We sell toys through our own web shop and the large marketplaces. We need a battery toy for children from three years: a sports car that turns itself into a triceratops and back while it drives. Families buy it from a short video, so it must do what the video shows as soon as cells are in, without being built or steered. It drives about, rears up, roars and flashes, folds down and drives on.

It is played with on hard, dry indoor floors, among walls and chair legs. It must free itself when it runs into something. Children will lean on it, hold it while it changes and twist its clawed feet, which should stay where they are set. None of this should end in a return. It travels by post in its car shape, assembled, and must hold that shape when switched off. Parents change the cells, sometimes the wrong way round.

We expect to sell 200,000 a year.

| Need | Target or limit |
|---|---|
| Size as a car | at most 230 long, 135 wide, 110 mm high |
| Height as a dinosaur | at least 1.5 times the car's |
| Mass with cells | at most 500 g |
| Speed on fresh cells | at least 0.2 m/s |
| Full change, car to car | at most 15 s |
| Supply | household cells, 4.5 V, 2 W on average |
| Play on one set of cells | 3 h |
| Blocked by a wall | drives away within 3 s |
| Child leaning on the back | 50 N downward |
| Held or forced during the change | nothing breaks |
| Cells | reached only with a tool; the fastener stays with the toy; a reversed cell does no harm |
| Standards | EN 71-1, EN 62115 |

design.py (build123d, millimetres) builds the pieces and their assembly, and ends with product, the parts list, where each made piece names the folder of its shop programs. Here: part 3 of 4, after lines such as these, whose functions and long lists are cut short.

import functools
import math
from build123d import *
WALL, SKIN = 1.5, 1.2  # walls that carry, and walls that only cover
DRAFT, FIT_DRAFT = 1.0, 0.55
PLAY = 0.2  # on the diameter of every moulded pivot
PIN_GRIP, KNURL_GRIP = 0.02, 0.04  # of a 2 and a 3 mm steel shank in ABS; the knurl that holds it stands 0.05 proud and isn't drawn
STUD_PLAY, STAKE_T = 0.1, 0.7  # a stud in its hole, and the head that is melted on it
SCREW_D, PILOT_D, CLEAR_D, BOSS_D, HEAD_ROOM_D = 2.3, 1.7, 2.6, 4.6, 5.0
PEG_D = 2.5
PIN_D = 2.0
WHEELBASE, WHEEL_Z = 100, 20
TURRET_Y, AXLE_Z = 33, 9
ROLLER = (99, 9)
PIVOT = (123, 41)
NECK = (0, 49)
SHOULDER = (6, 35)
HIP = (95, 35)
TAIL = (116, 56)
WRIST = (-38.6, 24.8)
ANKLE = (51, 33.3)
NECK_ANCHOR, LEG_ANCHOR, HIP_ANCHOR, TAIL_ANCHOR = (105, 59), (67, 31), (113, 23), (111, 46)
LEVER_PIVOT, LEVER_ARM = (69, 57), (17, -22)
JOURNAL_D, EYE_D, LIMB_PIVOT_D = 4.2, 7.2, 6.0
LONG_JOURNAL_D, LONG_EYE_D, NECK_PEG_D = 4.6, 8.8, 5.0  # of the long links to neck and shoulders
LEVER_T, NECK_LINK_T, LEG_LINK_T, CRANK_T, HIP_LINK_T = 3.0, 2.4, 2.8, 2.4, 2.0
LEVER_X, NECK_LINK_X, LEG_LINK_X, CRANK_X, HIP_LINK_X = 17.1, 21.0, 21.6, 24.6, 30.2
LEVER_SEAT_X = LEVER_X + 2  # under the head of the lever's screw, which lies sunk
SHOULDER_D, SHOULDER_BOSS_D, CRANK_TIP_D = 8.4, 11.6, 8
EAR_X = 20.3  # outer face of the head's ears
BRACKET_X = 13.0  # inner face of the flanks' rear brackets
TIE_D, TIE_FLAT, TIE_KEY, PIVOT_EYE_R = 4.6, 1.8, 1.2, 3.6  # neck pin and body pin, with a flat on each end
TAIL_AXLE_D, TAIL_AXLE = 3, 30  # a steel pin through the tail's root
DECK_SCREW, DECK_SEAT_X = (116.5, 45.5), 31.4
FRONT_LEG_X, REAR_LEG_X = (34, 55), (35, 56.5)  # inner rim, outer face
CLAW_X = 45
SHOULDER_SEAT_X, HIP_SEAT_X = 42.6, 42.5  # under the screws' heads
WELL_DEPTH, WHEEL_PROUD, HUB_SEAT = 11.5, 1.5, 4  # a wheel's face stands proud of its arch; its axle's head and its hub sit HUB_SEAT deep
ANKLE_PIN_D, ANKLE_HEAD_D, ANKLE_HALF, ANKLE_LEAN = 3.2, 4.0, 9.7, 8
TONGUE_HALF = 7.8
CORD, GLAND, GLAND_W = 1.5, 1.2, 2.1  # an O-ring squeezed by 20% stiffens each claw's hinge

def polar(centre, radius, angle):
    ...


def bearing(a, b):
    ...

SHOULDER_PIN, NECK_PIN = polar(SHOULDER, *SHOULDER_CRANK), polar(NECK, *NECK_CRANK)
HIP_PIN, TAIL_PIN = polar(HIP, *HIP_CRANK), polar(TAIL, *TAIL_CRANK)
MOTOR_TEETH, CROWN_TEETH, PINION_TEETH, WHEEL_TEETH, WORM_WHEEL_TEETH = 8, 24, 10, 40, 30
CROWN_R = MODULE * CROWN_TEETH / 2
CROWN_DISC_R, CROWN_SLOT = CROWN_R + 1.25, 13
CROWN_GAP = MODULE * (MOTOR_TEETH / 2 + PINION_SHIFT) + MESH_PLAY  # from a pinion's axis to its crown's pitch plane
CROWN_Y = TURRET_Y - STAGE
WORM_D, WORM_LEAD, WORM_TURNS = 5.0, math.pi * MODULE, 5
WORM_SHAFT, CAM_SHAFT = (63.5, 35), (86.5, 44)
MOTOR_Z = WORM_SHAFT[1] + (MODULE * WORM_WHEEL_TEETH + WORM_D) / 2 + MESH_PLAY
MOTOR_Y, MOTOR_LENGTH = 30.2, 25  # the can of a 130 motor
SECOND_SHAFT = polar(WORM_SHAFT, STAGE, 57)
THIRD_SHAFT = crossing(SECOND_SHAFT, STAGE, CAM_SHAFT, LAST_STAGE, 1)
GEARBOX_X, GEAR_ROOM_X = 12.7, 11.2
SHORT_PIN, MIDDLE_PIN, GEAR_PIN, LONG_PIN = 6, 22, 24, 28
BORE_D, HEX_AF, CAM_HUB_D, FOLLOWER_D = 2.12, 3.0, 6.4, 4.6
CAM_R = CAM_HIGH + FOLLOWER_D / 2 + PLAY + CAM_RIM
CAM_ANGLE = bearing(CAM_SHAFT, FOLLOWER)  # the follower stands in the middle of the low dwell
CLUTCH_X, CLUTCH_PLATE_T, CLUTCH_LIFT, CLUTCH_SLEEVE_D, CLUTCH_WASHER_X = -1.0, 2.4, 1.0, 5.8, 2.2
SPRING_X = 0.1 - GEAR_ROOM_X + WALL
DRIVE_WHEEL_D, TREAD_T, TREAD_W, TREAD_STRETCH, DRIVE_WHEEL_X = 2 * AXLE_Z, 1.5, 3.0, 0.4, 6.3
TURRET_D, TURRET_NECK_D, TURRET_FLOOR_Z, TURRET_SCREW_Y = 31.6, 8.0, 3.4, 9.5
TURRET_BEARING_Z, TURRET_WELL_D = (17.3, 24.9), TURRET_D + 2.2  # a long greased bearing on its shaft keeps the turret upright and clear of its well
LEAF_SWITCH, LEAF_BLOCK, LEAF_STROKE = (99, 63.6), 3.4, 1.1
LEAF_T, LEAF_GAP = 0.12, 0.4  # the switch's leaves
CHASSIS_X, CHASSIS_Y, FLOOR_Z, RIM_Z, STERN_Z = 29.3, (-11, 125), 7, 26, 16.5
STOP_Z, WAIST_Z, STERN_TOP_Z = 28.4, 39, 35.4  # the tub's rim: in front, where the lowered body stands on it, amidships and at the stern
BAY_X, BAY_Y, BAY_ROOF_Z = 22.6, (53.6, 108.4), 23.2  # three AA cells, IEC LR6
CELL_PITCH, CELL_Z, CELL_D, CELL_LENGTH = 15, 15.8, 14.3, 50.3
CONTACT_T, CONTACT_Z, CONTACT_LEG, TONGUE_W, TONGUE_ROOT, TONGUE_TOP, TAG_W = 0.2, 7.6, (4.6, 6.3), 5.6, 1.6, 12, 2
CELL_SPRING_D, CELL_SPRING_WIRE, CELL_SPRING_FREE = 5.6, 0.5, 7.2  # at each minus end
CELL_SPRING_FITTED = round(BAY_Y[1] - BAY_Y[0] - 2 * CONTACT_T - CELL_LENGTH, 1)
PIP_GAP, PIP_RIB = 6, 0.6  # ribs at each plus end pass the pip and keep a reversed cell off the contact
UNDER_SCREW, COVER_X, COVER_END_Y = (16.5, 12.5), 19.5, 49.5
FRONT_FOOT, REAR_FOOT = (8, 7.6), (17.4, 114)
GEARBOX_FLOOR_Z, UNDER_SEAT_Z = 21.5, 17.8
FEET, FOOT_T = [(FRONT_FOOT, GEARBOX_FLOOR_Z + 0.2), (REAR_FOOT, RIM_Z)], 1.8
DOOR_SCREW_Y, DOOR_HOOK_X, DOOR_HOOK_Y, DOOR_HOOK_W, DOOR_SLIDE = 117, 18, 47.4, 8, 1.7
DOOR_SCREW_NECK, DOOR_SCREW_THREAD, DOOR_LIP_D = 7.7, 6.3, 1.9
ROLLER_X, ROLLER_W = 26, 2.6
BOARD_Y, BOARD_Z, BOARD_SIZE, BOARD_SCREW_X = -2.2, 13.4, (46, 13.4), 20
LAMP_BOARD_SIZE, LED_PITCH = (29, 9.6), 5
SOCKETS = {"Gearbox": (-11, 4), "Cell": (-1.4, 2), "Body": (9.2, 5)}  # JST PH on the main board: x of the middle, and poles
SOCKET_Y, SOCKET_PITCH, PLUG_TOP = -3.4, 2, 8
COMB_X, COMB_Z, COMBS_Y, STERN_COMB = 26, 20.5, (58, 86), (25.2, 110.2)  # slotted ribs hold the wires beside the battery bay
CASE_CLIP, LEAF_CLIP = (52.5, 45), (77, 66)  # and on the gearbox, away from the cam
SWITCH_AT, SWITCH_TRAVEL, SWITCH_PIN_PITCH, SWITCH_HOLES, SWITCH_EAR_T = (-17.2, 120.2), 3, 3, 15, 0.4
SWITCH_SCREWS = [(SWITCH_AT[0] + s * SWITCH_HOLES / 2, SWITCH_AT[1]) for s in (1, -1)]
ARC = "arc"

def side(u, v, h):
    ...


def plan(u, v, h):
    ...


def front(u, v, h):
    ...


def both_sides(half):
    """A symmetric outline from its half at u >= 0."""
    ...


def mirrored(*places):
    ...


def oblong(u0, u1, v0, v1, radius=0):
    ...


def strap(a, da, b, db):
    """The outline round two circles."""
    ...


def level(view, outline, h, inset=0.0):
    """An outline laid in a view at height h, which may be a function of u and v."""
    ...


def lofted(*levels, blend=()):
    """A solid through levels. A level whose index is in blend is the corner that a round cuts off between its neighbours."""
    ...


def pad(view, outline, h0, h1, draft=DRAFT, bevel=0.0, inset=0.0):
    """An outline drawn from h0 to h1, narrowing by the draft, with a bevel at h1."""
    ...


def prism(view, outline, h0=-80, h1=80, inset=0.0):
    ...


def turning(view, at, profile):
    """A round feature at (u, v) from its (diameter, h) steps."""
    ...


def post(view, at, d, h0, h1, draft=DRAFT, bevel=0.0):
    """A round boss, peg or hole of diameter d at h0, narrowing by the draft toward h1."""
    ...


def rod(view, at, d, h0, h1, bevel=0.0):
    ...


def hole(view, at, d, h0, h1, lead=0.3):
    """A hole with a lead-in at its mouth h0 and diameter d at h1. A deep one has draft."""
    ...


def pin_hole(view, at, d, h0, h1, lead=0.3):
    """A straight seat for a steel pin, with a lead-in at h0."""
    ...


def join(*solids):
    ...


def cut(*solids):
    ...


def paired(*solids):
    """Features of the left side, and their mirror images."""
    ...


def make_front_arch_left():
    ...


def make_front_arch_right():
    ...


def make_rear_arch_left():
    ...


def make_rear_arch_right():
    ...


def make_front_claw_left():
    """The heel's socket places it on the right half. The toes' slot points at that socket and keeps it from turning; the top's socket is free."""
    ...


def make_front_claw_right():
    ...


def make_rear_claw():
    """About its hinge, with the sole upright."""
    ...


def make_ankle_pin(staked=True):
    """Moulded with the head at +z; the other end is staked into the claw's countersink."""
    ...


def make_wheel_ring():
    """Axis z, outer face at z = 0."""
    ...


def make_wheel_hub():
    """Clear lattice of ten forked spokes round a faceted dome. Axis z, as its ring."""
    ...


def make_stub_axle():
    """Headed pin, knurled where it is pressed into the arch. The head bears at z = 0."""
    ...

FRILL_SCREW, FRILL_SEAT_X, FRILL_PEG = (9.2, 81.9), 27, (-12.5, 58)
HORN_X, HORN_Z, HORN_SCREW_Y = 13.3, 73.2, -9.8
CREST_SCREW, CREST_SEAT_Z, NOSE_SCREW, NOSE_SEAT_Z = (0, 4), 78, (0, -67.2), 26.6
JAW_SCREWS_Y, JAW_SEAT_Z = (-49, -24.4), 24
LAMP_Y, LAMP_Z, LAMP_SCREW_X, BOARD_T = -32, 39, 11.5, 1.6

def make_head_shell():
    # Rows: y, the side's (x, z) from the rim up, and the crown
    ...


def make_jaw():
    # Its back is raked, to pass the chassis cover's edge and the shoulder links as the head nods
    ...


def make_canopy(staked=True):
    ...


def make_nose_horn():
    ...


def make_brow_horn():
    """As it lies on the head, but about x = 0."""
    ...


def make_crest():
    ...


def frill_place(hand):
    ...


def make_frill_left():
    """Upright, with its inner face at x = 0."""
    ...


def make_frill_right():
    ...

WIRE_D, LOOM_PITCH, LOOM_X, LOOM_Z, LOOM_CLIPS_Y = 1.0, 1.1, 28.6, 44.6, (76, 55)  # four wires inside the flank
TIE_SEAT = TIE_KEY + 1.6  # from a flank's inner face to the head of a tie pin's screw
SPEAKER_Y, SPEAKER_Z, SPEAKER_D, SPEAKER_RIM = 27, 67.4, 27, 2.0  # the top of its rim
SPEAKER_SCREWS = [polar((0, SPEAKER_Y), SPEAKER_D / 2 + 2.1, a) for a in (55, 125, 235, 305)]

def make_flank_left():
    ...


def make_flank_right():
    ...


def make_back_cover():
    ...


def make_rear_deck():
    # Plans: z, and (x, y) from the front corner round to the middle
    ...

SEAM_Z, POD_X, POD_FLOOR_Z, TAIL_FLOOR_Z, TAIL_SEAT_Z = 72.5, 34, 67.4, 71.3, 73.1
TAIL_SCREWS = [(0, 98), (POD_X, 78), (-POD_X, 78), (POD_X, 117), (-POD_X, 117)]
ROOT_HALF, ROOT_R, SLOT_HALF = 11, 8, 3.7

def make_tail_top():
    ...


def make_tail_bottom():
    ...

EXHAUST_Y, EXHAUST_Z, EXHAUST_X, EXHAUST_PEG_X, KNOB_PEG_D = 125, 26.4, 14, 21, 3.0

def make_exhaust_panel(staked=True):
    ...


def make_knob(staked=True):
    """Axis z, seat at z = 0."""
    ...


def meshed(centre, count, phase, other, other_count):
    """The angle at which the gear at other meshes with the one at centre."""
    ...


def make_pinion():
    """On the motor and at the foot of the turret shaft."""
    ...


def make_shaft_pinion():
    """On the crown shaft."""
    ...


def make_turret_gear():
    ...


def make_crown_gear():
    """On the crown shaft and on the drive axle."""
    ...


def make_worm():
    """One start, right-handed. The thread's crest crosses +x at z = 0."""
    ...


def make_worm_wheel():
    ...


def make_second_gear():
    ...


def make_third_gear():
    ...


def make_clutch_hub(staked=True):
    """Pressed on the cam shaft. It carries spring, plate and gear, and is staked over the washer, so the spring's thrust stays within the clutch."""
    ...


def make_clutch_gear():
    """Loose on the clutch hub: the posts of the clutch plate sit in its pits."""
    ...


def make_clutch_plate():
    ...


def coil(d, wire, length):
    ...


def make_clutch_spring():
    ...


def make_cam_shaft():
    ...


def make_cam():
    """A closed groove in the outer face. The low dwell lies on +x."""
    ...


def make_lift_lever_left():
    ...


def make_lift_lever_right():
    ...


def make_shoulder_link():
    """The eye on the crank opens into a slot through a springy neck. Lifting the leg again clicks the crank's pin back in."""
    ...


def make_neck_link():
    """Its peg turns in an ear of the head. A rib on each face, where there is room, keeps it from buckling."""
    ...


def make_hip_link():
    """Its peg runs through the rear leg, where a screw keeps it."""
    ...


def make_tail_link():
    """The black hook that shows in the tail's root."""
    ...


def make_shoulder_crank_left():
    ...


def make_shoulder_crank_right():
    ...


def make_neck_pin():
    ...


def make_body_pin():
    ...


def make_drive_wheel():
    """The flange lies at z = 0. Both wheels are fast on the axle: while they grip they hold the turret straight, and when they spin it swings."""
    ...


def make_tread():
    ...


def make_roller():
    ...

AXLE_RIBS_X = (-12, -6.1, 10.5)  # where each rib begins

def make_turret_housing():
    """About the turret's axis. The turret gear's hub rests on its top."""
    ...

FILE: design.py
def make_turret_plate():
    top = TURRET_FLOOR_Z + WALL
    with BuildPart() as part:
        join(rod(plan, (0, 0), TURRET_D, top, TURRET_FLOOR_Z, 0.5), *[pad(plan, oblong(x + 0.1, x + WALL - 0.1, -2.8, 2.8), top - 0.5, AXLE_Z - 0.05, draft=0.6) for x in AXLE_RIBS_X])
        # Collars take the housing's bosses and line up the halves of the axle's bearings
        join(*[post(plan, (0, s * TURRET_SCREW_Y), BOSS_D + 1.9, top - 0.5, top + 1.2) for s in (1, -1)])
        cut(*[pin_hole(plan, (0, s * TURRET_SCREW_Y), BOSS_D - 0.02, top + 1.2, top, 0.2) for s in (1, -1)], rod(side, (0, AXLE_Z), BORE_D, -13, 13), *paired(prism(plan, oblong(DRIVE_WHEEL_X - 0.2, DRIVE_WHEEL_X + 4.2, -8.6, 8.6), 0, top + 0.01)),
            *[rod(plan, (0, s * TURRET_SCREW_Y), CLEAR_D, 0, 6) for s in (1, -1)], prism(plan, oblong(1.4, 4.6, -CROWN_SLOT / 2, CROWN_SLOT / 2), 0, 6))
    return part.part


CASE_SCREWS, CASE_EARS = [(47.8, 28.8), (76, 28.8)], [(30, 56.6), (91, 61.6)]
CASE_SEAT, SPIGOT_D, SPIGOT_LENGTH = 2.4, 3.8, 1.0  # a spigot round each screw; the two at the ears line the halves up
SPIGOT_PLAY, SHRINK_ROOM = 0.04, 0.4  # in a socket that locates, and where the halves must be free to shrink unequally


def gearbox_half(hubs):
    """A half at x > 0. hubs: diameter and end of the bosses for the three gear pins."""
    low, roof = BAY_ROOF_Z + WALL + 0.3, MOTOR_Z + 9.3
    case = [(11.5, GEARBOX_FLOOR_Z), (51.4, GEARBOX_FLOOR_Z), (51.6, low + 1.3), (55, low + 1.3), (56.4, low), (101.2, low), (101.2, 52), (95, 58), (89.6, 59.8), (85.4, 65.6), (80.4, 68.8), (73, 68.8), (65.4, 64.4), (60.6, roof), (17, roof), (11.5, 48)]
    back_wall = [(100.4, low + 0.3), (101.5, low + 0.3), (101.5, 52.1), (95.2, 58.3), (94.6, 57.6), (100.4, 51.8)]  # drafted toward the core, as it lies under the cheek
    cheek = [(99, low + 0.3), (118, low + 0.3), (119, 36), polar(PIVOT, PIVOT_EYE_R, 275), (*polar(PIVOT, PIVOT_EYE_R, 350), ARC), polar(PIVOT, PIVOT_EYE_R, 75), (114.4, 49), (109.2, 61.2), (103, 64), (101.6, 66.6), (96.2, 66.6), (95.2, 58.3), (95, 55), (99, 50)]
    rib = lambda y0, y1, z0, z1: pad(side, oblong(y0, y1, z0, z1), GEAR_ROOM_X + 0.3, 0, draft=FIT_DRAFT)
    foot = lambda at, z, x0: pad(side, oblong(at[1] - 3.6, at[1] + 4.4, z - 0.07, z + FOOT_T + 0.07), x0, at[0] + 3, draft=FIT_DRAFT)
    shafts, seat = (WORM_SHAFT, SECOND_SHAFT, THIRD_SHAFT), GEAR_PIN / 2 + 0.05
    anchors = [(NECK_ANCHOR, 7, NECK_LINK_X, NECK_LINK_T), (LEG_ANCHOR, 7.6, LEG_LINK_X, LEG_LINK_T)]
    lever_root = strap(LEVER_PIVOT, 4.6, polar(LEVER_PIVOT, 1.6, bearing(CAM_SHAFT, LEVER_PIVOT)), 6.6)  # it swells away from the cam
    with BuildPart() as part:
        join(pad(side, case, 0, GEARBOX_X, draft=0.6), prism(side, cheek, GEAR_ROOM_X, GEARBOX_X), pad(side, back_wall, GEAR_ROOM_X, 0, FIT_DRAFT))
        cut(pad(side, case, -1, GEAR_ROOM_X, draft=0.6, inset=SKIN))
        join(rib(12.2, 50.8, GEARBOX_FLOOR_Z + 0.5, GEARBOX_FLOOR_Z + WALL + 0.1))  # the floor that rides on the turret
        # Cradles for the motor, seats for the upright shafts, bosses for the gear pins and the tail link
        join(rib(MOTOR_Y - 1.6, MOTOR_Y - 0.05, 36, roof - 1), rib(MOTOR_Y + MOTOR_LENGTH + 0.05, MOTOR_Y + MOTOR_LENGTH + 1.4, 39.8, roof - 1), rib(MOTOR_Y - 1, 50, MOTOR_Z - 9.2, MOTOR_Z - 7.5),
             rib(TURRET_Y - 3, TURRET_Y + 3, 31.5, 33.8), rib(CROWN_Y - 2.4, CROWN_Y + 2.4, 22.4, 25.4), rib(CROWN_Y - 2.4, CROWN_Y + 2.4, 48.4, 51.8),
             *[post(side, at, d, GEAR_ROOM_X + 0.5, x, draft=0.6) for at, (d, x) in zip(shafts, hubs)], post(side, TAIL_ANCHOR, 5.8, GEAR_ROOM_X + 0.5, SLOT_HALF),
             pad(side, strap(TAIL_ANCHOR, 1.6, (101.2, 35.5), 1.6), GEAR_ROOM_X + 0.5, SLOT_HALF + 0.2, FIT_DRAFT))
        # Feet, and the stubs for lift lever and links
        join(foot(FRONT_FOOT, GEARBOX_FLOOR_Z + 0.2, 0), foot(REAR_FOOT, RIM_Z, GEARBOX_X - 0.5), pad(side, lever_root, GEARBOX_X - 0.5, LEVER_X - 0.1), rod(side, LEVER_PIVOT, JOURNAL_D, GEARBOX_X, LEVER_SEAT_X, 0.2),
             *[s for at, d, x, t in anchors for s in (post(side, at, d, GEARBOX_X - 0.5, x - 0.1), rod(side, at, LONG_JOURNAL_D, x - 0.2, x + t + PLAY, 0.2))])
        cut(rod(plan, (0, TURRET_Y), TURRET_NECK_D + PLAY, 20, 24), rod(plan, (0, TURRET_Y), BORE_D, 30, 35), rod(plan, (0, CROWN_Y), BORE_D, 22.55, 50.7),
            rod(front, (0, MOTOR_Z), 6.1, 27, 31), rod(front, (0, MOTOR_Z), 10.1, 55, 58), prism(plan, oblong(-1, 6, 51.4, 55.2), roof - 2, roof + 1),
            *[hole(side, at, PIN_D, x, seat, 0.2) for at, (_, x) in zip(shafts, hubs)], hole(side, TAIL_ANCHOR, PIN_D, SLOT_HALF, seat),
            hole(side, CAM_SHAFT, CAM_HUB_D + PLAY, GEARBOX_X, GEAR_ROOM_X), hole(side, PIVOT, TIE_D + PLAY, GEARBOX_X, GEAR_ROOM_X),
            hole(side, LEVER_PIVOT, PILOT_D, LEVER_SEAT_X, 12), *[s for at, _, x, t in anchors for s in (hole(side, at, PILOT_D, x + t + PLAY, x + t - 5.6), post(side, at, 3, GEAR_ROOM_X - 0.1, x + t - 6.8))],
            *[prism(plan, strap(at, CLEAR_D, (at[0] + 5, at[1]), CLEAR_D + 0.2), 20, 29) for at in (FRONT_FOOT, REAR_FOOT)])
    return part.part


def make_gearbox_left():
    """The front ear's round socket places it on the right half. The rear ear's slot points at that socket and keeps it from turning."""
    front_ear, rear_ear = CASE_EARS
    ear_d, socket_d, depth, lead = 6, SPIGOT_D + SPIGOT_PLAY, SPIGOT_LENGTH + 0.1, 0.2
    ends = [polar(rear_ear, s * SHRINK_ROOM / 2, bearing(front_ear, rear_ear)) for s in (-1, 1)]
    long_ear, slot = (strap(ends[0], d, ends[1], d) for d in (ear_d, socket_d))
    with BuildPart() as part:
        add(gearbox_half([(4.6, 10), (4.6, 9), (4, 7.2)]))
        join(*[post(side, at, 7.3, GEAR_ROOM_X + 0.5, 0, draft=0.6) for at in CASE_SCREWS], rod(side, front_ear, ear_d, 0, CASE_SEAT), prism(side, long_ear, 0, CASE_SEAT))
        cut(*[post(side, at, HEAD_ROOM_D + 0.2, GEARBOX_X + 1, CASE_SEAT, draft=0.6) for at in CASE_SCREWS],
            rod(side, front_ear, CLEAR_D, -1, 3), *[rod(side, at, SCREW_D + SHRINK_ROOM, -1, 3) for at in (*CASE_SCREWS, rear_ear)])
        # Sockets for the spigots
        cut(pin_hole(side, front_ear, socket_d, 0, depth, lead), lofted(level(side, slot, 0, -lead), level(side, slot, lead), level(side, slot, depth)),
            *[rod(side, at, SPIGOT_D + SHRINK_ROOM, 0, depth) for at in CASE_SCREWS])
    return part.part

def make_gearbox_right():
    with BuildPart() as part:
        add(gearbox_half([(4.6, 1.8), (4.6, -0.4), (4.6, 1.5)]))
        join(*[post(side, at, BOSS_D + 1.2, GEAR_ROOM_X + 0.5, 0, draft=0.6) for at in CASE_SCREWS], *[post(side, at, 5.4, 0, 7.4) for at in CASE_EARS], post(side, LEAF_SWITCH, BOSS_D, GEAR_ROOM_X + 0.5, 7.4),
             pad(side, oblong(LEAF_SWITCH[0] - 1.2, LEAF_SWITCH[0] + 2.8, LEAF_SWITCH[1] - 3.7, LEAF_SWITCH[1] - 2.62), GEARBOX_X - 0.5, GEARBOX_X + 2.4, FIT_DRAFT))  # a ledge squares the leaf switch
        join(*[rod(side, at, SPIGOT_D, 1, -SPIGOT_LENGTH, 0.2) for at in CASE_SCREWS + CASE_EARS])
        # Clips for the wires of motor and leaf switch
        for s in (1, -1):
            join(pad(side, oblong(CASE_CLIP[0] + s * WIRE_D / 2, CASE_CLIP[0] + s * 1.7, CASE_CLIP[1] - 2, CASE_CLIP[1] + 2), GEARBOX_X - 0.5, GEARBOX_X + 4 * LOOM_PITCH + 0.4, FIT_DRAFT, 0.2),
                 pad(side, oblong(LEAF_CLIP[0] - 2, LEAF_CLIP[0] + 2, LEAF_CLIP[1] + s * WIRE_D / 2, LEAF_CLIP[1] + s * 1.7), GEARBOX_X - 0.5, GEARBOX_X + 2 * LOOM_PITCH + 0.4, FIT_DRAFT, 0.2))
        cut(*[hole(side, at, PILOT_D, -SPIGOT_LENGTH, 10, 0.2) for at in CASE_SCREWS], *[hole(side, at, PILOT_D, -SPIGOT_LENGTH, 7.4, 0.2) for at in CASE_EARS], hole(side, LEAF_SWITCH, PILOT_D, GEARBOX_X, 7.4))
        mirror(about=Plane.YZ, mode=Mode.REPLACE)
    return part.part


# Chassis
CONTACTS = {"end": [(CELL_PITCH, 0), (-CELL_PITCH, 1)], "bridge": [(-CELL_PITCH / 2, 0), (CELL_PITCH / 2, 1)]}  # x, and which end of the bay
CELLS = [(CELL_PITCH, 1), (0, 0), (-CELL_PITCH, 1)]  # x, and the end at which the pip lies


def contact_legs(kind):
    """Inner and outer edge of a contact's legs."""
    spread = CELL_PITCH / 2 * (kind == "bridge")
    return spread + CONTACT_LEG[0], spread + CONTACT_LEG[1]


def tub_cross_holes():
    """For the rollers' pins and the hip links' screws."""
    return paired(rod(side, ROLLER, PIN_D - PIN_GRIP, BAY_X - 0.2, CHASSIS_X + 0.5), hole(side, HIP_ANCHOR, PILOT_D, HIP_LINK_X + HIP_LINK_T + PLAY, CHASSIS_X - 3))


def exhaust_peg_holes():
    return paired(rod(front, (EXHAUST_PEG_X, EXHAUST_Z), PEG_D + STUD_PLAY, CHASSIS_Y[1] - 3, CHASSIS_Y[1] + 1))


@functools.cache
def make_chassis_tub():
    y0, y1 = CHASSIS_Y
    bay, roof, floor = oblong(-BAY_X, BAY_X, *BAY_Y), BAY_ROOF_Z + SKIN, FLOOR_Z + WALL
    whole, stern = oblong(-CHASSIS_X, CHASSIS_X, y0, y1, 2.5), BAY_Y[1] + WALL + 0.3
    profile = lambda d: prism(side, [(-20, FLOOR_Z + d), (stern - d, FLOOR_Z + d), (stern + 0.2 - d, STERN_Z + d), (140, STERN_Z + d), (140, 45), (-20, 45)])
    rim = [(-20, STOP_Z), (12, STOP_Z), (14, 32.6), (24, 35.4), (36, WAIST_Z), (83, WAIST_Z), (87, RIM_Z), (104, RIM_Z), (109, STERN_TOP_Z), (140, STERN_TOP_Z)]
    well, door_screw, rest_z = (0, TURRET_Y), (0, DOOR_SCREW_Y), SHOULDER_PIN[1] - CRANK_TIP_D / 2
    board_screws, thread_z = mirrored((BOARD_SCREW_X, BOARD_Y)), FLOOR_Z - SKIN + DOOR_SCREW_NECK
    thread_top = thread_z + DOOR_SCREW_THREAD + 0.7
    door_boss, door_slot = (0, DOOR_SCREW_Y + DOOR_SLIDE / 2), lambda d: strap(door_screw, d, (0, DOOR_SCREW_Y + DOOR_SLIDE), d)
    with BuildPart() as part:
        join(pad(plan, whole, WAIST_Z + 0.2, FLOOR_Z, draft=FIT_DRAFT) & profile(0))
        cut(pad(plan, whole, WAIST_Z + 0.4, FLOOR_Z, draft=FIT_DRAFT, inset=SKIN) & profile(WALL), prism(side, [*rim, (140, 45), (-20, 45)]))
        # Turret well with its guard ring, and the ribbed panel on each side
        join(turning(plan, well, [(TURRET_D + 3.2, 2.4), (TURRET_D + 4.4, 3.4), (TURRET_D + 4.6, FLOOR_Z), (TURRET_D + 4.3, 19.6)]),
             *paired(*[pad(side, oblong(24, 37.6, z, z + 2.3), CHASSIS_X - 0.8, CHASSIS_X + 0.4) for z in (8.6, 11.5, 14.4, 17.3)]))
        # The seam down each side; the frame round the exhaust panel, the stern's corner ribs and the gussets beside the door's boss
        join(*paired(pad(plan, oblong(CHASSIS_X - 1.1, CHASSIS_X + 0.5, 44, 45.8), WAIST_Z - 1.5, FLOOR_Z, FIT_DRAFT),
                     *[pad(plan, oblong(x0, x1, y1 - 1, y1 + proud), 34.3, STERN_Z, FIT_DRAFT) for x0, x1, proud in ((23.8, 25.3, 1.5), (26.4, 27.8, 0.7))],
                     prism(side, [(stern - 0.5, FLOOR_Z + 1), (stern - 0.5, STERN_Z + 0.5), (121, STERN_Z + 0.5), (116, FLOOR_Z + 3)]) & pad(plan, oblong(7.9, 9.2, 100, 130), STERN_Z + 1, FLOOR_Z, FIT_DRAFT)),
             pad(plan, oblong(-25.1, 25.1, y1 - 1.2, y1 + 1.3), STERN_Z + 0.6, STERN_Z - 0.8))
        # Battery bay, bosses for door and switch, lands behind the hip links' stubs, cheeks for the rollers, and the slots for door hooks and rollers
        join(pad(plan, bay, FLOOR_Z + 0.5, roof, draft=FIT_DRAFT, inset=-SKIN - 0.15), post(plan, door_boss, 12.4, STERN_Z + 0.5, FLOOR_Z),
             *[post(plan, at, BOSS_D + 0.2, STERN_Z + 0.5, STERN_Z - 4.6) for at in SWITCH_SCREWS],
             *paired(pad(plan, oblong(CHASSIS_X - 2.6, CHASSIS_X - 0.8, HIP_ANCHOR[0] - 2.6, HIP_ANCHOR[0] + 3.4), STERN_Z + 1, HIP_ANCHOR[1] + 4), pad(plan, oblong(ROLLER_X - 2.4, ROLLER_X + 2.4, ROLLER[0] - 2.6, ROLLER[0] + 2.6), FLOOR_Z + 1, ROLLER[1] + 2.4)))
        cut(post(plan, well, TURRET_WELL_D, 0, 21, draft=FIT_DRAFT), pad(plan, bay, FLOOR_Z - 1, BAY_ROOF_Z, draft=FIT_DRAFT, inset=-0.16), post(plan, door_boss, 10.2, STERN_Z + 3, floor),
            *[hole(plan, at, PILOT_D, STERN_Z + WALL, STERN_Z - 4.6) for at in SWITCH_SCREWS],
            prism(plan, oblong(SWITCH_AT[0] - 3.4, SWITCH_AT[0] + 3.4, SWITCH_AT[1] - 1.8, SWITCH_AT[1] + 1.8), 15, 19),
            *paired(prism(plan, oblong(DOOR_HOOK_X - DOOR_HOOK_W / 2 - PLAY, DOOR_HOOK_X + DOOR_HOOK_W / 2 + PLAY, DOOR_HOOK_Y, DOOR_HOOK_Y + 4.2), 6, floor + 0.1),
                    prism(plan, oblong(ROLLER_X - 1.5, ROLLER_X + 1.5, ROLLER[0] - 9.4, ROLLER[0] + 9.4), 6, ROLLER[1] + 3)))
        # Ribs between the cells and beside their pips; bosses for cover, gearbox, board and door; stubs for the hip links; rests for the shoulder cranks
        join(*paired(*[pad(plan, oblong(CELL_PITCH / 2 - 0.6, CELL_PITCH / 2 + 0.6, y, y + 12), BAY_ROOF_Z + 0.5, BAY_ROOF_Z - 3.6) for y in (62, 88)],
                     post(plan, FRONT_FOOT, BOSS_D + 0.5, FLOOR_Z + 1, GEARBOX_FLOOR_Z + 0.2), post(plan, REAR_FOOT, BOSS_D + 0.4, STERN_Z + 1, RIM_Z),
                     post(side, HIP_ANCHOR, 6.4, CHASSIS_X - 1, HIP_LINK_X - 0.1), rod(side, HIP_ANCHOR, JOURNAL_D, CHASSIS_X, HIP_LINK_X + HIP_LINK_T + PLAY, 0.2),
                     post(plan, UNDER_SCREW, 8.2, FLOOR_Z + 1, UNDER_SEAT_Z + 1.7, draft=0.6), pad(plan, oblong(CRANK_X + 0.5, CHASSIS_X - 0.8, SHOULDER_PIN[0] - 0.9, SHOULDER_PIN[0] + 0.9), FLOOR_Z + 1, rest_z, FIT_DRAFT)),
             *[pad(plan, oblong(x + s * PIP_GAP / 2, x + s * (PIP_GAP / 2 + 1.1), BAY_Y[end] - CONTACT_T - PIP_RIB - 0.05, BAY_Y[end] + CONTACT_T + PIP_RIB + 0.05), BAY_ROOF_Z + 0.5, CELL_Z - 5, FIT_DRAFT)
               for x, end in CELLS for s in (1, -1)],
             *[post(plan, at, BOSS_D + 0.2, FLOOR_Z + 1, BOARD_Z, draft=0.6) for at in board_screws], pad(plan, door_slot(BOSS_D + 0.5), FLOOR_Z + 1, thread_top))
        cut(*paired(hole(plan, FRONT_FOOT, PILOT_D, GEARBOX_FLOOR_Z + 0.2, 11), hole(plan, REAR_FOOT, PILOT_D, RIM_Z, STERN_Z + WALL),
                    post(plan, UNDER_SCREW, HEAD_ROOM_D + 0.4, 6, UNDER_SEAT_Z, draft=0.6), rod(plan, UNDER_SCREW, CLEAR_D, 17, 20)), *tub_cross_holes(), *exhaust_peg_holes(),
            *[hole(plan, at, PILOT_D, BOARD_Z, floor - 0.1) for at in board_screws], pad(plan, door_slot(CLEAR_D + 0.2), FLOOR_Z - 1, thread_z), hole(plan, door_screw, PILOT_D, thread_z, thread_top),
            *[prism(plan, oblong(x + s * (a - 0.45), x + s * b, BAY_Y[end] - end, BAY_Y[end] + 1 - end), 22, 26)
              for kind, places in CONTACTS.items() for x, end in places for a, b in [contact_legs(kind)] for s in (1, -1)],
            *[prism(plan, oblong(x - TAG_W / 2 - PLAY, x + TAG_W / 2 + PLAY, BAY_Y[end] - end, BAY_Y[end] + 1 - end), 22, 26) for x, end in CONTACTS["end"]])
        # Combs for the wires
        for x, y, z in [*[(COMB_X, y, FLOOR_Z + 1) for y in COMBS_Y], (*STERN_COMB, STERN_Z + 1)]:
            join(*paired(pad(plan, oblong(x - 2.4, x + 2.5, y - 0.7, y + 0.7), z, roof, FIT_DRAFT)))
            cut(*paired(pad(plan, oblong(x - WIRE_D / 2, x + WIRE_D / 2, y - 1, y + 1), roof + 0.1, COMB_Z - WIRE_D / 2 - PLAY, FIT_DRAFT)))
    return part.part


def make_chassis_cover():
    """A lid over the main board and the turret; its skirts keep the wires from the cranks. With the body raised, two screws from below free it."""
    top, y0, seat = STOP_Z + SKIN, CHASSIS_Y[0], UNDER_SEAT_Z + 1.7
    with BuildPart() as part:
        join(prism(plan, oblong(-COVER_X, COVER_X, y0, COVER_END_Y), STOP_Z, top),
             *paired(pad(plan, oblong(COVER_X - SKIN - 0.1, COVER_X - 0.1, y0 + SKIN + 0.4, 30), STOP_Z + 0.5, seat + 2, FIT_DRAFT), post(plan, UNDER_SCREW, BOSS_D + 0.4, STOP_Z + 0.5, seat)))
        cut(pad(plan, oblong(-GEARBOX_X - 0.3, GEARBOX_X + 0.3, 11.1, 60), STOP_Z - 1, top + 1, draft=-0.6), *paired(hole(plan, UNDER_SCREW, PILOT_D, seat, STOP_Z)))
    return part.part


def make_battery_door():
    under_side, edge_y, lip = FLOOR_Z - SKIN, DOOR_HOOK_Y + PLAY, FLOOR_Z + WALL + 0.1
    outline = both_sides([(9, 51.8), (13.4, edge_y), (BAY_X + 1.6, edge_y, 1), (BAY_X + 1.6, BAY_Y[1] + 0.7, 1), (5, BAY_Y[1] + 0.7), (4, DOOR_SCREW_Y + 4, 2)])
    hook = [(edge_y + 0.1, under_side + 0.5), (edge_y, lip, 0.3), (edge_y - DOOR_SLIDE - 0.1, lip), (edge_y - DOOR_SLIDE - 0.1, lip + 1.6), (edge_y + 1.9, lip + 1.6), (edge_y + 2.1, under_side + 0.5)]
    with BuildPart() as part:
        join(prism(plan, outline, under_side, FLOOR_Z), *paired(prism(side, hook, DOOR_HOOK_X - DOOR_HOOK_W / 2, DOOR_HOOK_X + DOOR_HOOK_W / 2)),
             *[prism(plan, oblong(-BAY_X + 0.2, BAY_X - 0.2, y, y + 1.3), FLOOR_Z - 0.5, CELL_Z - CELL_D / 2 - 0.1) for y in (66, 95)])
        cut(pin_hole(plan, (0, DOOR_SCREW_Y), DOOR_LIP_D, under_side, FLOOR_Z, 0.2))
    return part.part


def contact_flat(kind):
    """The outline of a contact, with y up from its lower edge. Each leg ends in a barb; an end contact's tongue runs on as a solder tag."""
    (a, b), top, half = contact_legs(kind), BAY_ROOF_Z + SKIN - CONTACT_Z, TONGUE_W / 2
    leg = [(b + 0.5, 0), (b + 0.5, top - SKIN), (b, top - SKIN), (b, top + 0.05), (b + 0.4, top + 0.05), (b - 0.2, top + 1.2), (a, top + 1.2), (a, TONGUE_ROOT)]
    if kind == "end":
        return both_sides([*leg, (half, TONGUE_ROOT), (half, TONGUE_TOP), (TAG_W / 2, TONGUE_TOP + 2), (TAG_W / 2, top + 3.4)])
    return both_sides([*leg, *[(CELL_PITCH / 2 + u, v) for u, v in ((half, TONGUE_ROOT), (half, TONGUE_TOP), (-half, TONGUE_TOP), (-half, TONGUE_ROOT))]])


def contact(kind):
    with BuildPart() as part:
        join(prism(plan, contact_flat(kind), 0, CONTACT_T))
    return part.part


def make_end_contact():
    return contact("end")


def make_bridge_contact():
    return contact("bridge")


def make_cell_spring():
    return coil(CELL_SPRING_D, CELL_SPRING_WIRE, CELL_SPRING_FITTED)


def poles_x(poles):
    """The places of a socket's pins, from its middle."""
    return [SOCKET_PITCH * (k - (poles - 1) / 2) for k in range(poles)]


def bare_board(size, holes):
    with BuildPart() as part:
        with BuildSketch():
            Rectangle(*size)
            with Locations(*holes):
                Circle(CLEAR_D / 2, mode=Mode.SUBTRACT)
        extrude(amount=BOARD_T)
    return part.part


def make_main_board():
    with BuildPart() as part:
        add(bare_board(BOARD_SIZE, mirrored((BOARD_SCREW_X, 0))))
        cut(*[rod(plan, (x + u, SOCKET_Y), 0.75, -1, 3) for x, poles in SOCKETS.values() for u in poles_x(poles)])
    return part.part


def make_lamp_board():
    return bare_board(LAMP_BOARD_SIZE, [(LAMP_SCREW_X, 0), (-LAMP_SCREW_X, 0)])


# Bought parts


def make_screw(length):
    with BuildPart() as part:
        join(turning(plan, (0, 0), [(0.5, -length), (SCREW_D, 1.84 - length), (SCREW_D, 0), (4.4, 0), (4.4, 1.1), (2.9, 1.9)]))
        cut(*[prism(plan, oblong(-a, a, -b, b), 1, 2) for a, b in ((1.1, 0.25), (0.25, 1.1))])
    return part.part


def make_door_screw():
    """Necked under its head."""
    with BuildPart() as part:
        add(make_screw(DOOR_SCREW_NECK + DOOR_SCREW_THREAD))
        cut(rod(plan, (0, 0), SCREW_D + 1, -DOOR_SCREW_NECK, 0) - rod(plan, (0, 0), PILOT_D, -DOOR_SCREW_NECK - 1, 1))
    return part.part


WASHER_SCREW_LENGTH = 5


def make_washer_screw():
    with BuildPart() as part:
        join(turning(plan, (0, 0), [(1.2, -WASHER_SCREW_LENGTH), (SCREW_D, 0.8 - WASHER_SCREW_LENGTH), (SCREW_D, 0), (6.4, 0), (6.4, 0.5), (4.2, 0.5), (3.4, 1.2)]))
        cut(*[prism(plan, oblong(-a, a, -b, b), 0.4, 2) for a, b in ((1.1, 0.25), (0.25, 1.1))])
    return part.part


def make_pin(length, d=PIN_D):
    """A plain pin to ISO 2338, or a shaft of the same size with knurls where it is pressed in."""
    with BuildPart() as part:
        join(turning(plan, (0, 0), [(0.8 * d, 0), (d, d / 10), (d, length - d / 10), (0.8 * d, length)]))
    return part.part


def make_washer():
    """ISO 7089 M5."""
    with BuildPart() as part:
        join(rod(plan, (0, 0), 10, 0, 1))
        cut(rod(plan, (0, 0), 5.3, -1, 2))
    return part.part


def plug_body(poles, inset, top):
    """What of a JST PH plug enters its socket, with the key on its front."""
    half = poles_x(poles)[-1]
    return [prism(plan, oblong(-half - 1.45, half + 1.45, -2.3, 1.2), 1.2, top, inset), prism(plan, oblong(-half - 0.1, half + 0.1, -2.8, -2), 2, top, inset)]


def make_socket(poles):
    """JST PH, upright, on its board at z = 0."""
    half = poles_x(poles)[-1] + 1.95
    with BuildPart() as part:
        join(prism(plan, oblong(-half, half, -2.75, 1.7), 0, 6), *[rod(plan, (x, 0), 0.7, 0.5, -3.4) for x in poles_x(poles)])
        cut(*plug_body(poles, 0.01, 7))
    return part.part


def make_plug(poles):
    half = poles_x(poles)[-1] + 1.9
    with BuildPart() as part:
        join(*plug_body(poles, 0, PLUG_TOP - 0.5), prism(plan, oblong(-half, half, -2.8, 1.7), PLUG_TOP - 1, PLUG_TOP))
    return part.part


def make_o_ring(bore):
    with BuildPart() as part:
        Torus((bore + CORD) / 2, CORD / 2)
    return part.part


def make_cell():
    with BuildPart() as part:
        join(turning(plan, (0, 0), [(13.5, 0), (CELL_D, 0.5), (CELL_D, 48.6), (13.5, 49.1), (5.1, 49.1), (5.1, CELL_LENGTH)]))
    return part.part


def make_motor_can():
    """130 size, with its front face at z = 0 and its tags toward +y."""
    with BuildPart() as part:
        join(rod(plan, (0, 0), 20, -MOTOR_LENGTH, 0) & prism(plan, oblong(-11, 11, -7.5, 7.5)), rod(plan, (0, 0), 6, -1, 1.6), rod(plan, (0, 0), 10, -MOTOR_LENGTH - 2, -20),
             *paired(prism(plan, oblong(3, 5, 7, 11), -23.7, -23.3)))
        cut(rod(plan, (0, 0), PIN_D + 0.06, -30, 3), rod(plan, (0, 0), 12.6, -19, -3))
    return part.part


def make_motor_rotor():
    with BuildPart() as part:
        join(rod(plan, (0, 0), PIN_D, MOTOR_Y - WORM_SHAFT[0] - WORM_TURNS * WORM_LEAD / 2, 6), rod(plan, (0, 0), 12, -18.9, -3.1))
    return part.part


def make_capacitor():
    """A disc on two legs that reach the motor's tags."""
    with BuildPart() as part:
        join(rod(plan, (0, 3), 4.4, -0.8, 1.4), *paired(prism(plan, [(1, 2.6), (1, 2), (3.8, -0.6), (4.2, -0.2)], 0, 0.4)))
    return part.part


def make_speaker():
    """Its rim's face lies at z = 0, the magnet and the solder pads below."""
    with BuildPart() as part:
        join(turning(plan, (0, 0), [(12, -5.4), (12, -3.2), (SPEAKER_D - 5, -SPEAKER_RIM), (SPEAKER_D, -SPEAKER_RIM), (SPEAKER_D, 0)]), prism(plan, oblong(7.5, 10.5, -3, 3), -3.2, -2))
        cut(turning(plan, (0, 0), [(8, -1.6), (SPEAKER_D - 4, -0.4), (SPEAKER_D - 4, 1)]))
    return part.part


def make_switch_body():
    """Slide switch, with its eared face at z = 0 and its pins above."""
    with BuildPart() as part:
        join(prism(plan, oblong(-5.25, 5.25, -2.85, 2.85), 0, 5.1), prism(plan, oblong(-9.8, 9.8, -2.85, 2.85, 1), 0, SWITCH_EAR_T),
             *[prism(plan, oblong(x - 0.2, x + 0.2, -0.7, 0.7), 4, 7.6) for x in (-SWITCH_PIN_PITCH, 0, SWITCH_PIN_PITCH)])
        cut(prism(plan, oblong(-3, 3, -1.55, 1.55), -1, 0.8), prism(plan, oblong(-4.6, 4.6, -2.15, 2.15), 0.6, 2.2), *[rod(plan, (s * SWITCH_HOLES / 2, 0), 2.5, -1, 1) for s in (1, -1)])
    return part.part


def make_switch_slider():
    with BuildPart() as part:
        join(prism(plan, oblong(-3, 0, -1.5, 1.5), -8, 1), prism(plan, oblong(-4.5, 1.5, -2.1, 2.1), 0.65, 2.15))
    return part.part


def make_leaf_switch():
    """Two leaves in a block with a screw hole; the cam's rim presses the lower against the upper."""
    leaf = CAM_SHAFT[1] + CAM_R - LEAF_STROKE - LEAF_SWITCH[1]
    with BuildPart() as part:
        join(prism(plan, oblong(-2.6, 2.8, -2.6, 2.6), 0, LEAF_BLOCK), *[prism(plan, oblong(tip, 0, v, v + LEAF_T), 0.4, 3) for tip, v in ((-14.5, leaf), (-14, leaf + LEAF_T + LEAF_GAP))])
        cut(rod(plan, (0, 0), CLEAR_D, -1, 5))
    return part.part


# Placing


def across(at, x=0.0, hand=1, angle=0.0):
    """Own z along the car's x (hand 1) or against it (-1), own x at angle from +y."""
    return Pos(x, *at) * Rot(angle, 0, 0) * Plane.YZ.location * Rot(90 - 90 * hand, 0, 0)


def from_below(at, z):
    return Pos(*at, z) * Rot(180, 0, 0)


def each_side(at, x, inward=False):
    return [across(at, s * x, -s if inward else s) for s in SIDES]


def link_places(anchor, pin, x, inward=False):
    return [across(anchor, s * x, -s if inward else s, bearing(anchor, pin)) for s in SIDES]


SIDES = (1, -1)  # left, right
THIRD_ANGLE = meshed(CAM_SHAFT, WHEEL_TEETH, CAM_ANGLE, THIRD_SHAFT, PINION_TEETH)
SECOND_ANGLE = meshed(THIRD_SHAFT, WHEEL_TEETH, THIRD_ANGLE, SECOND_SHAFT, PINION_TEETH)
WORM_WHEEL_ANGLE = meshed(SECOND_SHAFT, WHEEL_TEETH, SECOND_ANGLE, WORM_SHAFT, PINION_TEETH)
WORM_ANGLE = (WORM_WHEEL_ANGLE - 90) * WORM_WHEEL_TEETH + 180
TURRET_GEAR_ANGLE = meshed((0, CROWN_Y), PINION_TEETH, 0, (0, TURRET_Y), WHEEL_TEETH)
AXLE = (TURRET_Y, AXLE_Z)
MOTOR_PLACE = Pos(0, MOTOR_Y, MOTOR_Z) * Plane.XZ.location
SHOW_WHEELS = [(s, y, x) for y, x in ((0, FRONT_LEG_X[1]), (WHEELBASE, REAR_LEG_X[1])) for s in SIDES]
SWITCH_PIN_Z, TAG_Z = STERN_Z + WALL + 7.5, BAY_ROOF_Z + SKIN + 2.8

if __name__ == "__main__":
    screw, short_screw, washer_screw = make_screw(8), make_screw(6), make_washer_screw()
    short_pin, middle_pin, gear_pin, long_pin = make_pin(SHORT_PIN), make_pin(MIDDLE_PIN), make_pin(GEAR_PIN), make_pin(LONG_PIN)
    pinion, crown_gear, cam, tread, roller, cell = make_pinion(), make_crown_gear(), make_cam(), make_tread(), make_roller(), make_cell()
    end_contact, bridge_contact, shoulder_link, hip_link = make_end_contact(), make_bridge_contact(), make_shoulder_link(), make_hip_link()
    neck_link, drive_wheel, cell_spring = make_neck_link(), make_drive_wheel(), make_cell_spring()
    claw_left, claw_right, rear_claw, ankle_pin, horn = make_front_claw_left(), make_front_claw_right(), make_rear_claw(), make_ankle_pin(), make_brow_horn()
    ring, hub, stub_axle = make_wheel_ring(), make_wheel_hub(), make_stub_axle()
    wrist_ring, ankle_ring = make_o_ring(5), make_o_ring(3)
    in_bay = lambda x, end: Pos(x, BAY_Y[end], CONTACT_Z) * Rot(0, 0, 180 * (1 - end)) * Plane.XZ.location
    at_cell = lambda x, end: in_bay(x, end) * Pos(0, CELL_Z - CONTACT_Z, CONTACT_T)
    on_board = {use: Pos(x, BOARD_Y + SOCKET_Y, BOARD_Z + BOARD_T) for use, (x, _) in SOCKETS.items()}
    assembly = Compound(children=[
        make_chassis_tub(),  # Chassis tub-1
        make_chassis_cover(),  # Chassis cover-1
        *[from_below(at, UNDER_SEAT_Z) * screw for at in mirrored(UNDER_SCREW)],  # Tub screw
        make_battery_door(),  # Battery door-1
        from_below((0, DOOR_SCREW_Y), FLOOR_Z - SKIN) * make_door_screw(),  # Door screw-1
        *[in_bay(*at) * end_contact for at in CONTACTS["end"]],  # End contact
        *[in_bay(*at) * bridge_contact for at in CONTACTS["bridge"]],  # Bridge contact
        *[at_cell(x, 1 - end) * cell_spring for x, end in CELLS],  # Cell spring
        *[at_cell(x, 1 - end) * Pos(0, 0, CELL_SPRING_FITTED) * cell for x, end in CELLS],  # Cell
        Pos(*SWITCH_AT, STERN_Z + WALL) * make_switch_body(),  # Switch-1
        Pos(*SWITCH_AT, STERN_Z + WALL) * make_switch_slider(),  # Switch slider-1
        *[Pos(*at, STERN_Z + WALL + SWITCH_EAR_T) * short_screw for at in SWITCH_SCREWS],  # Switch screw
        Pos(0, BOARD_Y, BOARD_Z) * make_main_board(),  # Main board-1
        *[Pos(s * BOARD_SCREW_X, BOARD_Y, BOARD_Z + BOARD_T) * short_screw for s in SIDES],  # Board screw
        on_board["Gearbox"] * make_socket(SOCKETS["Gearbox"][1]),  # Gearbox socket-1
        on_board["Gearbox"] * make_plug(SOCKETS["Gearbox"][1]),  # Gearbox plug-1
        on_board["Cell"] * make_socket(SOCKETS["Cell"][1]),  # Cell socket-1

        on_board["Cell"] * make_plug(SOCKETS["Cell"][1]),  # Cell plug-1
        on_board["Body"] * make_socket(SOCKETS["Body"][1]),  # Body socket-1
        on_board["Body"] * make_plug(SOCKETS["Body"][1]),  # Body plug-1
        *[across(ROLLER, s * ROLLER_X) * roller for s in SIDES],  # Roller
        *[place * short_pin for place in each_side(ROLLER, ROLLER_X - SHORT_PIN / 2)],  # Roller pin
        make_exhaust_panel(),  # Exhaust panel-1
        Pos(0, EXHAUST_Y + 2, EXHAUST_Z + 1) * Rot(-90, 0, 0) * make_knob(),  # Knob-1
        make_gearbox_left(),  # Gearbox left-1
        make_gearbox_right(),  # Gearbox right-1
        *[across(at, CASE_SEAT) * screw for at in CASE_SCREWS + CASE_EARS],  # Case screw
        *[Pos(*at, z + FOOT_T) * screw for foot, z in FEET for at in mirrored(foot)],  # Foot screw
        MOTOR_PLACE * make_motor_can(),  # Motor-1
        MOTOR_PLACE * make_motor_rotor(),  # Motor rotor-1
        MOTOR_PLACE * Pos(0, 11, -23.3) * make_capacitor(),  # Capacitor-1
        Pos(0, CROWN_Y + CROWN_R, MOTOR_Z) * Plane.XZ.location * Rot(0, 0, 180 / MOTOR_TEETH) * pinion,  # Pinion-1
        Pos(0, TURRET_Y, AXLE_Z + CROWN_R) * Rot(0, 0, 180 / MOTOR_TEETH) * pinion,  # Pinion-2
        Pos(0, CROWN_Y, MOTOR_Z - CROWN_GAP) * crown_gear,  # Crown gear-1
        Pos(0, CROWN_Y, 22.6) * long_pin,  # Crown shaft-1
        Pos(0, CROWN_Y, 29.55) * make_shaft_pinion(),  # Shaft pinion-1
        Pos(0, TURRET_Y, 28.3) * Rot(0, 0, TURRET_GEAR_ANGLE) * make_turret_gear(),  # Turret gear-1
        Pos(0, TURRET_Y, 12.5) * middle_pin,  # Turret shaft-1
        Pos(0, TURRET_Y, 0) * make_turret_housing(),  # Turret housing-1
        Pos(0, TURRET_Y, 0) * make_turret_plate(),  # Turret plate-1
        *[from_below((0, TURRET_Y + s * TURRET_SCREW_Y), TURRET_FLOOR_Z) * screw for s in SIDES],  # Turret screw
        across(AXLE, -LONG_PIN / 2) * long_pin,  # Drive axle-1
        across(AXLE, CROWN_GAP, -1) * crown_gear,  # Crown gear-2
        *[place * drive_wheel for place in each_side(AXLE, DRIVE_WHEEL_X)],  # Drive wheel
        *[place * tread for place in each_side(AXLE, DRIVE_WHEEL_X)],  # Tread
        Plane((0, WORM_SHAFT[0], MOTOR_Z), (0, 0, -1), (0, 1, 0)).location * Rot(0, 0, WORM_ANGLE) * make_worm(),  # Worm-1
        across(WORM_SHAFT, angle=WORM_WHEEL_ANGLE) * make_worm_wheel(),  # Worm wheel-1
        across(SECOND_SHAFT, angle=SECOND_ANGLE) * make_second_gear(),  # Second gear-1
        across(THIRD_SHAFT, angle=THIRD_ANGLE) * make_third_gear(),  # Third gear-1
        *[across(at, -GEAR_PIN / 2) * gear_pin for at in (WORM_SHAFT, SECOND_SHAFT, THIRD_SHAFT)],  # Gear pin
        across(CAM_SHAFT, angle=CAM_ANGLE) * make_clutch_gear(),  # Clutch gear-1
        across(CAM_SHAFT, angle=CAM_ANGLE) * make_clutch_plate(),  # Clutch plate-1
        across(CAM_SHAFT, SPRING_X) * make_clutch_spring(),  # Clutch spring-1
        across(CAM_SHAFT, CLUTCH_WASHER_X) * make_washer(),  # Clutch washer-1
        across(CAM_SHAFT, angle=CAM_ANGLE) * make_clutch_hub(),  # Clutch hub-1
        across(CAM_SHAFT, angle=CAM_ANGLE) * make_cam_shaft(),  # Cam shaft-1
        *[across(CAM_SHAFT, 0, s, CAM_ANGLE) * cam for s in SIDES],  # Cam
        across(LEAF_SWITCH, -GEARBOX_X - LEAF_BLOCK) * make_leaf_switch(),  # Leaf switch-1
        across(LEAF_SWITCH, -GEARBOX_X - LEAF_BLOCK, -1) * screw,  # Leaf switch screw-1
        make_lift_lever_left(),  # Lift lever left-1
        make_lift_lever_right(),  # Lift lever right-1
        *[place * washer_screw for place in each_side(LEVER_PIVOT, LEVER_SEAT_X)],  # Lever screw
        *[place * shoulder_link for place in link_places(LEG_ANCHOR, SHOULDER_PIN, LEG_LINK_X + LEG_LINK_T, inward=True)],  # Shoulder link
        *[place * neck_link for place in link_places(NECK_ANCHOR, NECK_PIN, NECK_LINK_X + NECK_LINK_T, inward=True)],  # Neck link
        *[place * washer_screw for at, x in ((LEG_ANCHOR, LEG_LINK_X + LEG_LINK_T), (NECK_ANCHOR, NECK_LINK_X + NECK_LINK_T)) for place in each_side(at, x + PLAY)],  # Anchor screw
        *[place * hip_link for place in link_places(HIP_ANCHOR, HIP_PIN, HIP_LINK_X)],  # Hip link
        *[place * washer_screw for at, x in ((HIP_ANCHOR, HIP_LINK_X + HIP_LINK_T + PLAY), (HIP_PIN, HIP_SEAT_X)) for place in each_side(at, x)],  # Hip link screw
        make_tail_link(),  # Tail link-1
        across(TAIL_ANCHOR, -GEAR_PIN / 2) * gear_pin,  # Tail anchor pin-1
        across(TAIL_PIN, -MIDDLE_PIN / 2) * middle_pin,  # Tail link pin-1
        across(TAIL, -TAIL_AXLE / 2) * make_pin(TAIL_AXLE, TAIL_AXLE_D),  # Tail axle-1
        make_flank_left(),  # Flank left-1
        make_flank_right(),  # Flank right-1
        Pos(0, *PIVOT) * make_body_pin(),  # Body pin-1
        Pos(0, *NECK) * make_neck_pin(),  # Neck pin-1
        *[place * screw for at, x in ((PIVOT, BRACKET_X), (NECK, EAR_X + PLAY)) for place in each_side(at, x + TIE_SEAT)],  # Flank screw
        make_back_cover(),  # Back cover-1
        Pos(0, SPEAKER_Y, SPEAKER_Z) * make_speaker(),  # Speaker-1
        *[from_below(at, SPEAKER_Z - SPEAKER_RIM) * washer_screw for at in SPEAKER_SCREWS],  # Speaker screw
        make_rear_deck(),  # Rear deck-1
        *[place * screw for place in each_side(DECK_SCREW, DECK_SEAT_X)],  # Deck screw
        make_head_shell(),  # Head shell-1
        make_jaw(),  # Jaw-1
        *[from_below((0, y), JAW_SEAT_Z - WALL) * screw for y in JAW_SCREWS_Y],  # Jaw screw
        make_canopy(),  # Canopy-1
        make_nose_horn(),  # Nose horn-1
        *[Pos(s * HORN_X, 0, 0) * horn for s in SIDES],  # Brow horn
        *[from_below((s * HORN_X, HORN_SCREW_Y), HORN_Z - 1.6) * screw for s in SIDES],  # Horn screw
        from_below(NOSE_SCREW, NOSE_SEAT_Z - WALL) * screw,  # Nose screw-1
        make_crest(),  # Crest-1
        from_below(CREST_SCREW, CREST_SEAT_Z - WALL) * screw,  # Crest screw-1
        frill_place(1) * make_frill_left(),  # Frill left-1
        frill_place(-1) * make_frill_right(),  # Frill right-1
        *[place * screw for place in each_side(FRILL_SCREW, FRILL_SEAT_X)],  # Frill screw
        Pos(0, LAMP_Y, LAMP_Z) * make_lamp_board(),  # Lamp board-1
        *[from_below((s * LAMP_SCREW_X, LAMP_Y), LAMP_Z) * screw for s in SIDES],  # Lamp screw
        make_tail_top(),  # Tail top-1
        make_tail_bottom(),  # Tail bottom-1
        *[from_below(at, TAIL_SEAT_Z) * screw for at in TAIL_SCREWS],  # Tail screw
        make_shoulder_crank_left(),  # Shoulder crank left-1
        make_shoulder_crank_right(),  # Shoulder crank right-1
        *[place * washer_screw for place in each_side(SHOULDER_PIN, LEG_LINK_X - PLAY, inward=True)],  # Crank screw
        make_front_arch_left(),  # Front arch left-1
        make_front_arch_right(),  # Front arch right-1
        *[place * screw for place in each_side(SHOULDER, SHOULDER_SEAT_X)],  # Shoulder screw
        *[Pos(s * CLAW_X, 0, 0) * claw_left for s in SIDES],  # Front claw left
        *[Pos(s * CLAW_X, 0, 0) * claw_right for s in SIDES],  # Front claw right
        *[place * wrist_ring for place in each_side(WRIST, CLAW_X)],  # Wrist ring
        make_rear_arch_left(),  # Rear arch left-1
        make_rear_arch_right(),  # Rear arch right-1
        *[place * washer_screw for place in each_side(HIP, HIP_SEAT_X)],  # Hip screw
        *[Pos(s * CLAW_X, *ANKLE) * Rot(ANKLE_LEAN, 0, 0) * rear_claw for s in SIDES],  # Rear claw
        *[place * ankle_ring for place in each_side(ANKLE, CLAW_X + TONGUE_HALF - GLAND_W / 2)],  # Ankle ring
        *[place * ankle_pin for place in each_side(ANKLE, CLAW_X)],  # Ankle pin
        *[across((y, WHEEL_Z), s * (x + WHEEL_PROUD), s) * ring for s, y, x in SHOW_WHEELS],  # Wheel ring
        *[across((y, WHEEL_Z), s * (x + WHEEL_PROUD), s) * hub for s, y, x in SHOW_WHEELS],  # Wheel hub
        *[across((y, WHEEL_Z), s * (x + WHEEL_PROUD - HUB_SEAT + PLAY), s) * stub_axle for s, y, x in SHOW_WHEELS],  # Stub axle
    ])

    LEFT, RIGHT, FRONT, REAR, ABOVE, BELOW = [1, 0, 0], [-1, 0, 0], [0, -1, 0], [0, 1, 0], [0, 0, 1], [0, 0, -1]
    HANDS = [(1, "left", LEFT), (2, "right", RIGHT)]  # copy number, name, and the way out
    WHEELS = [(k + 1, f"{'rear' if y else 'front'} {'left' if s > 0 else 'right'}", [s, 0, 0], y) for k, (s, y, x) in enumerate(SHOW_WHEELS)]
    SPRUNG_CONTACTS = ["End contact-1", "Bridge contact-2", "Bridge contact-1"]  # at the minus end of each cell

    def copies(name, last, first=1):
        return [f"{name}-{k}" for k in range(first, last + 1)]

    def made(names, material, finish, **more):
        return {n: {"folder": n.lower().replace(" ", "_"), "material": material, "finish": finish, **more} for n in names.split(", ")}

    def bought(names, what, **more):
        return {n: {"bought": what, **more} for n in names.split(", ")}

    def knurled(names, length):
        return bought(names, f"knurled toy shaft 2 x {length}, nickel-plated steel", material="steel", finish="nickel")

    def hinge(name, on, at, axis=LEFT, x=0, moves=None, **more):
        return {"name": name, "type": "hinge", "on": on, "moves": moves or name, "at": [x, *at], "axis": axis, **more}

    def pinned(a, b, at, x=0):
        return {"between": [a, b], "at": [x, *at], "axis": LEFT}

    def geared(follows, drive, ratio, *between):
        return {"follows": follows, "drive": drive, "ratio": ratio, "between": list(between)}

    def put(what, way=None, travel=30):
        return {"put": what.split(", ") if isinstance(what, str) else what, **({"from": way, "travel": travel} if way else {})}

    def group(name, *steps):
        return {"group": name, "steps": list(steps)}

    def both_hands(*names, travel=30):
        return [put(name.format(k=k, hand=hand, next=k + 2), way, travel) for k, hand, way in HANDS for name in names]

    def wire(colour, *spots):
        """A wire through (body, x, y, z) places."""
        way = lambda k: (Vector(spots[min(k + 1, len(spots) - 1)][1:]) - Vector(spots[max(k - 1, 0)][1:])).normalized()
        return {"d": WIRE_D, "finish": f"{colour} plastic", "through": [[spot[0], list(spot[1:]), [round(v, 2) for v in way(k)]] for k, spot in enumerate(spots)]}

    def on(body, *points):
        return [(body, *p) for p in points]

    def from_plug(use, pole, hand, lane):
        """From a plug on the main board, under the cover's skirt and along a lane on the tub's floor."""
        x, y, z, lane_x = SOCKETS[use][0] + poles_x(SOCKETS[use][1])[pole], BOARD_Y + SOCKET_Y, BOARD_Z + BOARD_T + PLUG_TOP, hand * (22 + LOOM_PITCH * lane)
        return on("chassis", (x, y, z), (x, y + 0.3, z + 1.5), (x + hand * 1.5, y + 3.5, z + 3.4), (hand * 14, 2.6 - 0.3 * lane, 22 - 0.7 * lane), (hand * 18.5, 5.6 - 0.7 * lane, 17.2), (lane_x, 9 - 0.3 * lane, 14),
                  *[(lane_x, y, 10.2) for y in (18, 27, 35)])

    def through_combs(hand, k):
        """Beside the battery bay, over the roller, to the comb in the stern."""
        z = COMB_Z + LOOM_PITCH * k
        return on("chassis", (hand * COMB_X, 47, z - 4), *[(hand * COMB_X, y, z) for y in (COMBS_Y[0] - 3, COMBS_Y[0] + 3, COMBS_Y[1], 102)], *[(hand * STERN_COMB[0], STERN_COMB[1] + dy, z) for dy in (-2.5, 2)])

    def up_gearbox(k):
        """Behind the cover, and through the clip on the gearbox's right side."""
        x = -GEARBOX_X - LOOM_PITCH * (k + 0.5)
        return on("chassis", (x - 6, 45, 13), (x - 1, 50.4, 19.6), (x - 0.2, 51, 28), *[(x, CASE_CLIP[0], CASE_CLIP[1] + dz) for dz in (-5, -2, 2, 5)])

    def into_body(k):
        """In a slack loop under the body pin, under the lift pin, through the left flank's clips and under the neck link."""
        x, z = 22.6 + LOOM_PITCH * k, LOOM_Z - LOOM_PITCH * k
        return [*through_combs(1, k), *on("chassis", (24.6, 118.6, 22.4 + 0.8 * k), (x, 121, 29.5)),
                *on("body", (x, 116, 35.4), (x, 109.5, 35.4), (x, 102, 32), (x, 95, 29.8), (x, 89.6, 33), (25.4 + 0.4 * k, 85, z - 1.6), *[(LOOM_X, y + dy, z) for y in LOOM_CLIPS_Y for dy in (4, 1, -4)], (25, 46, z + 0.6), (18.4, 42, z + 3))]

    product = {
        "name": "Triceratops transforming toy car",
        "yearly": 200000,
        "pieces": {
            **made("Flank left, Flank right, Rear deck, Head shell, Jaw, Brow horn, Tail top, Tail bottom, Front arch left, Front arch right, Rear arch left, Rear arch right", "ABS", "#e02226 plastic"),
            **made("Knob, Ankle pin", "ABS", "#e02226 plastic", set=True),
            **made("Front claw left, Front claw right, Rear claw, Wheel ring", "ABS", "#ffa21c plastic"),
            **made("Back cover, Crest, Frill left, Frill right", "ABS", "silver paint"),
            **made("Exhaust panel", "ABS", "silver paint", set=True),
            **made("Nose horn, Wheel hub", "ABS", "clear"),
            **made("Canopy", "ABS", "clear", set=True),
            **made("Chassis tub, Chassis cover, Battery door, Gearbox left, Gearbox right, Turret housing, Turret plate, Neck link, Hip link", "ABS", "black plastic"),
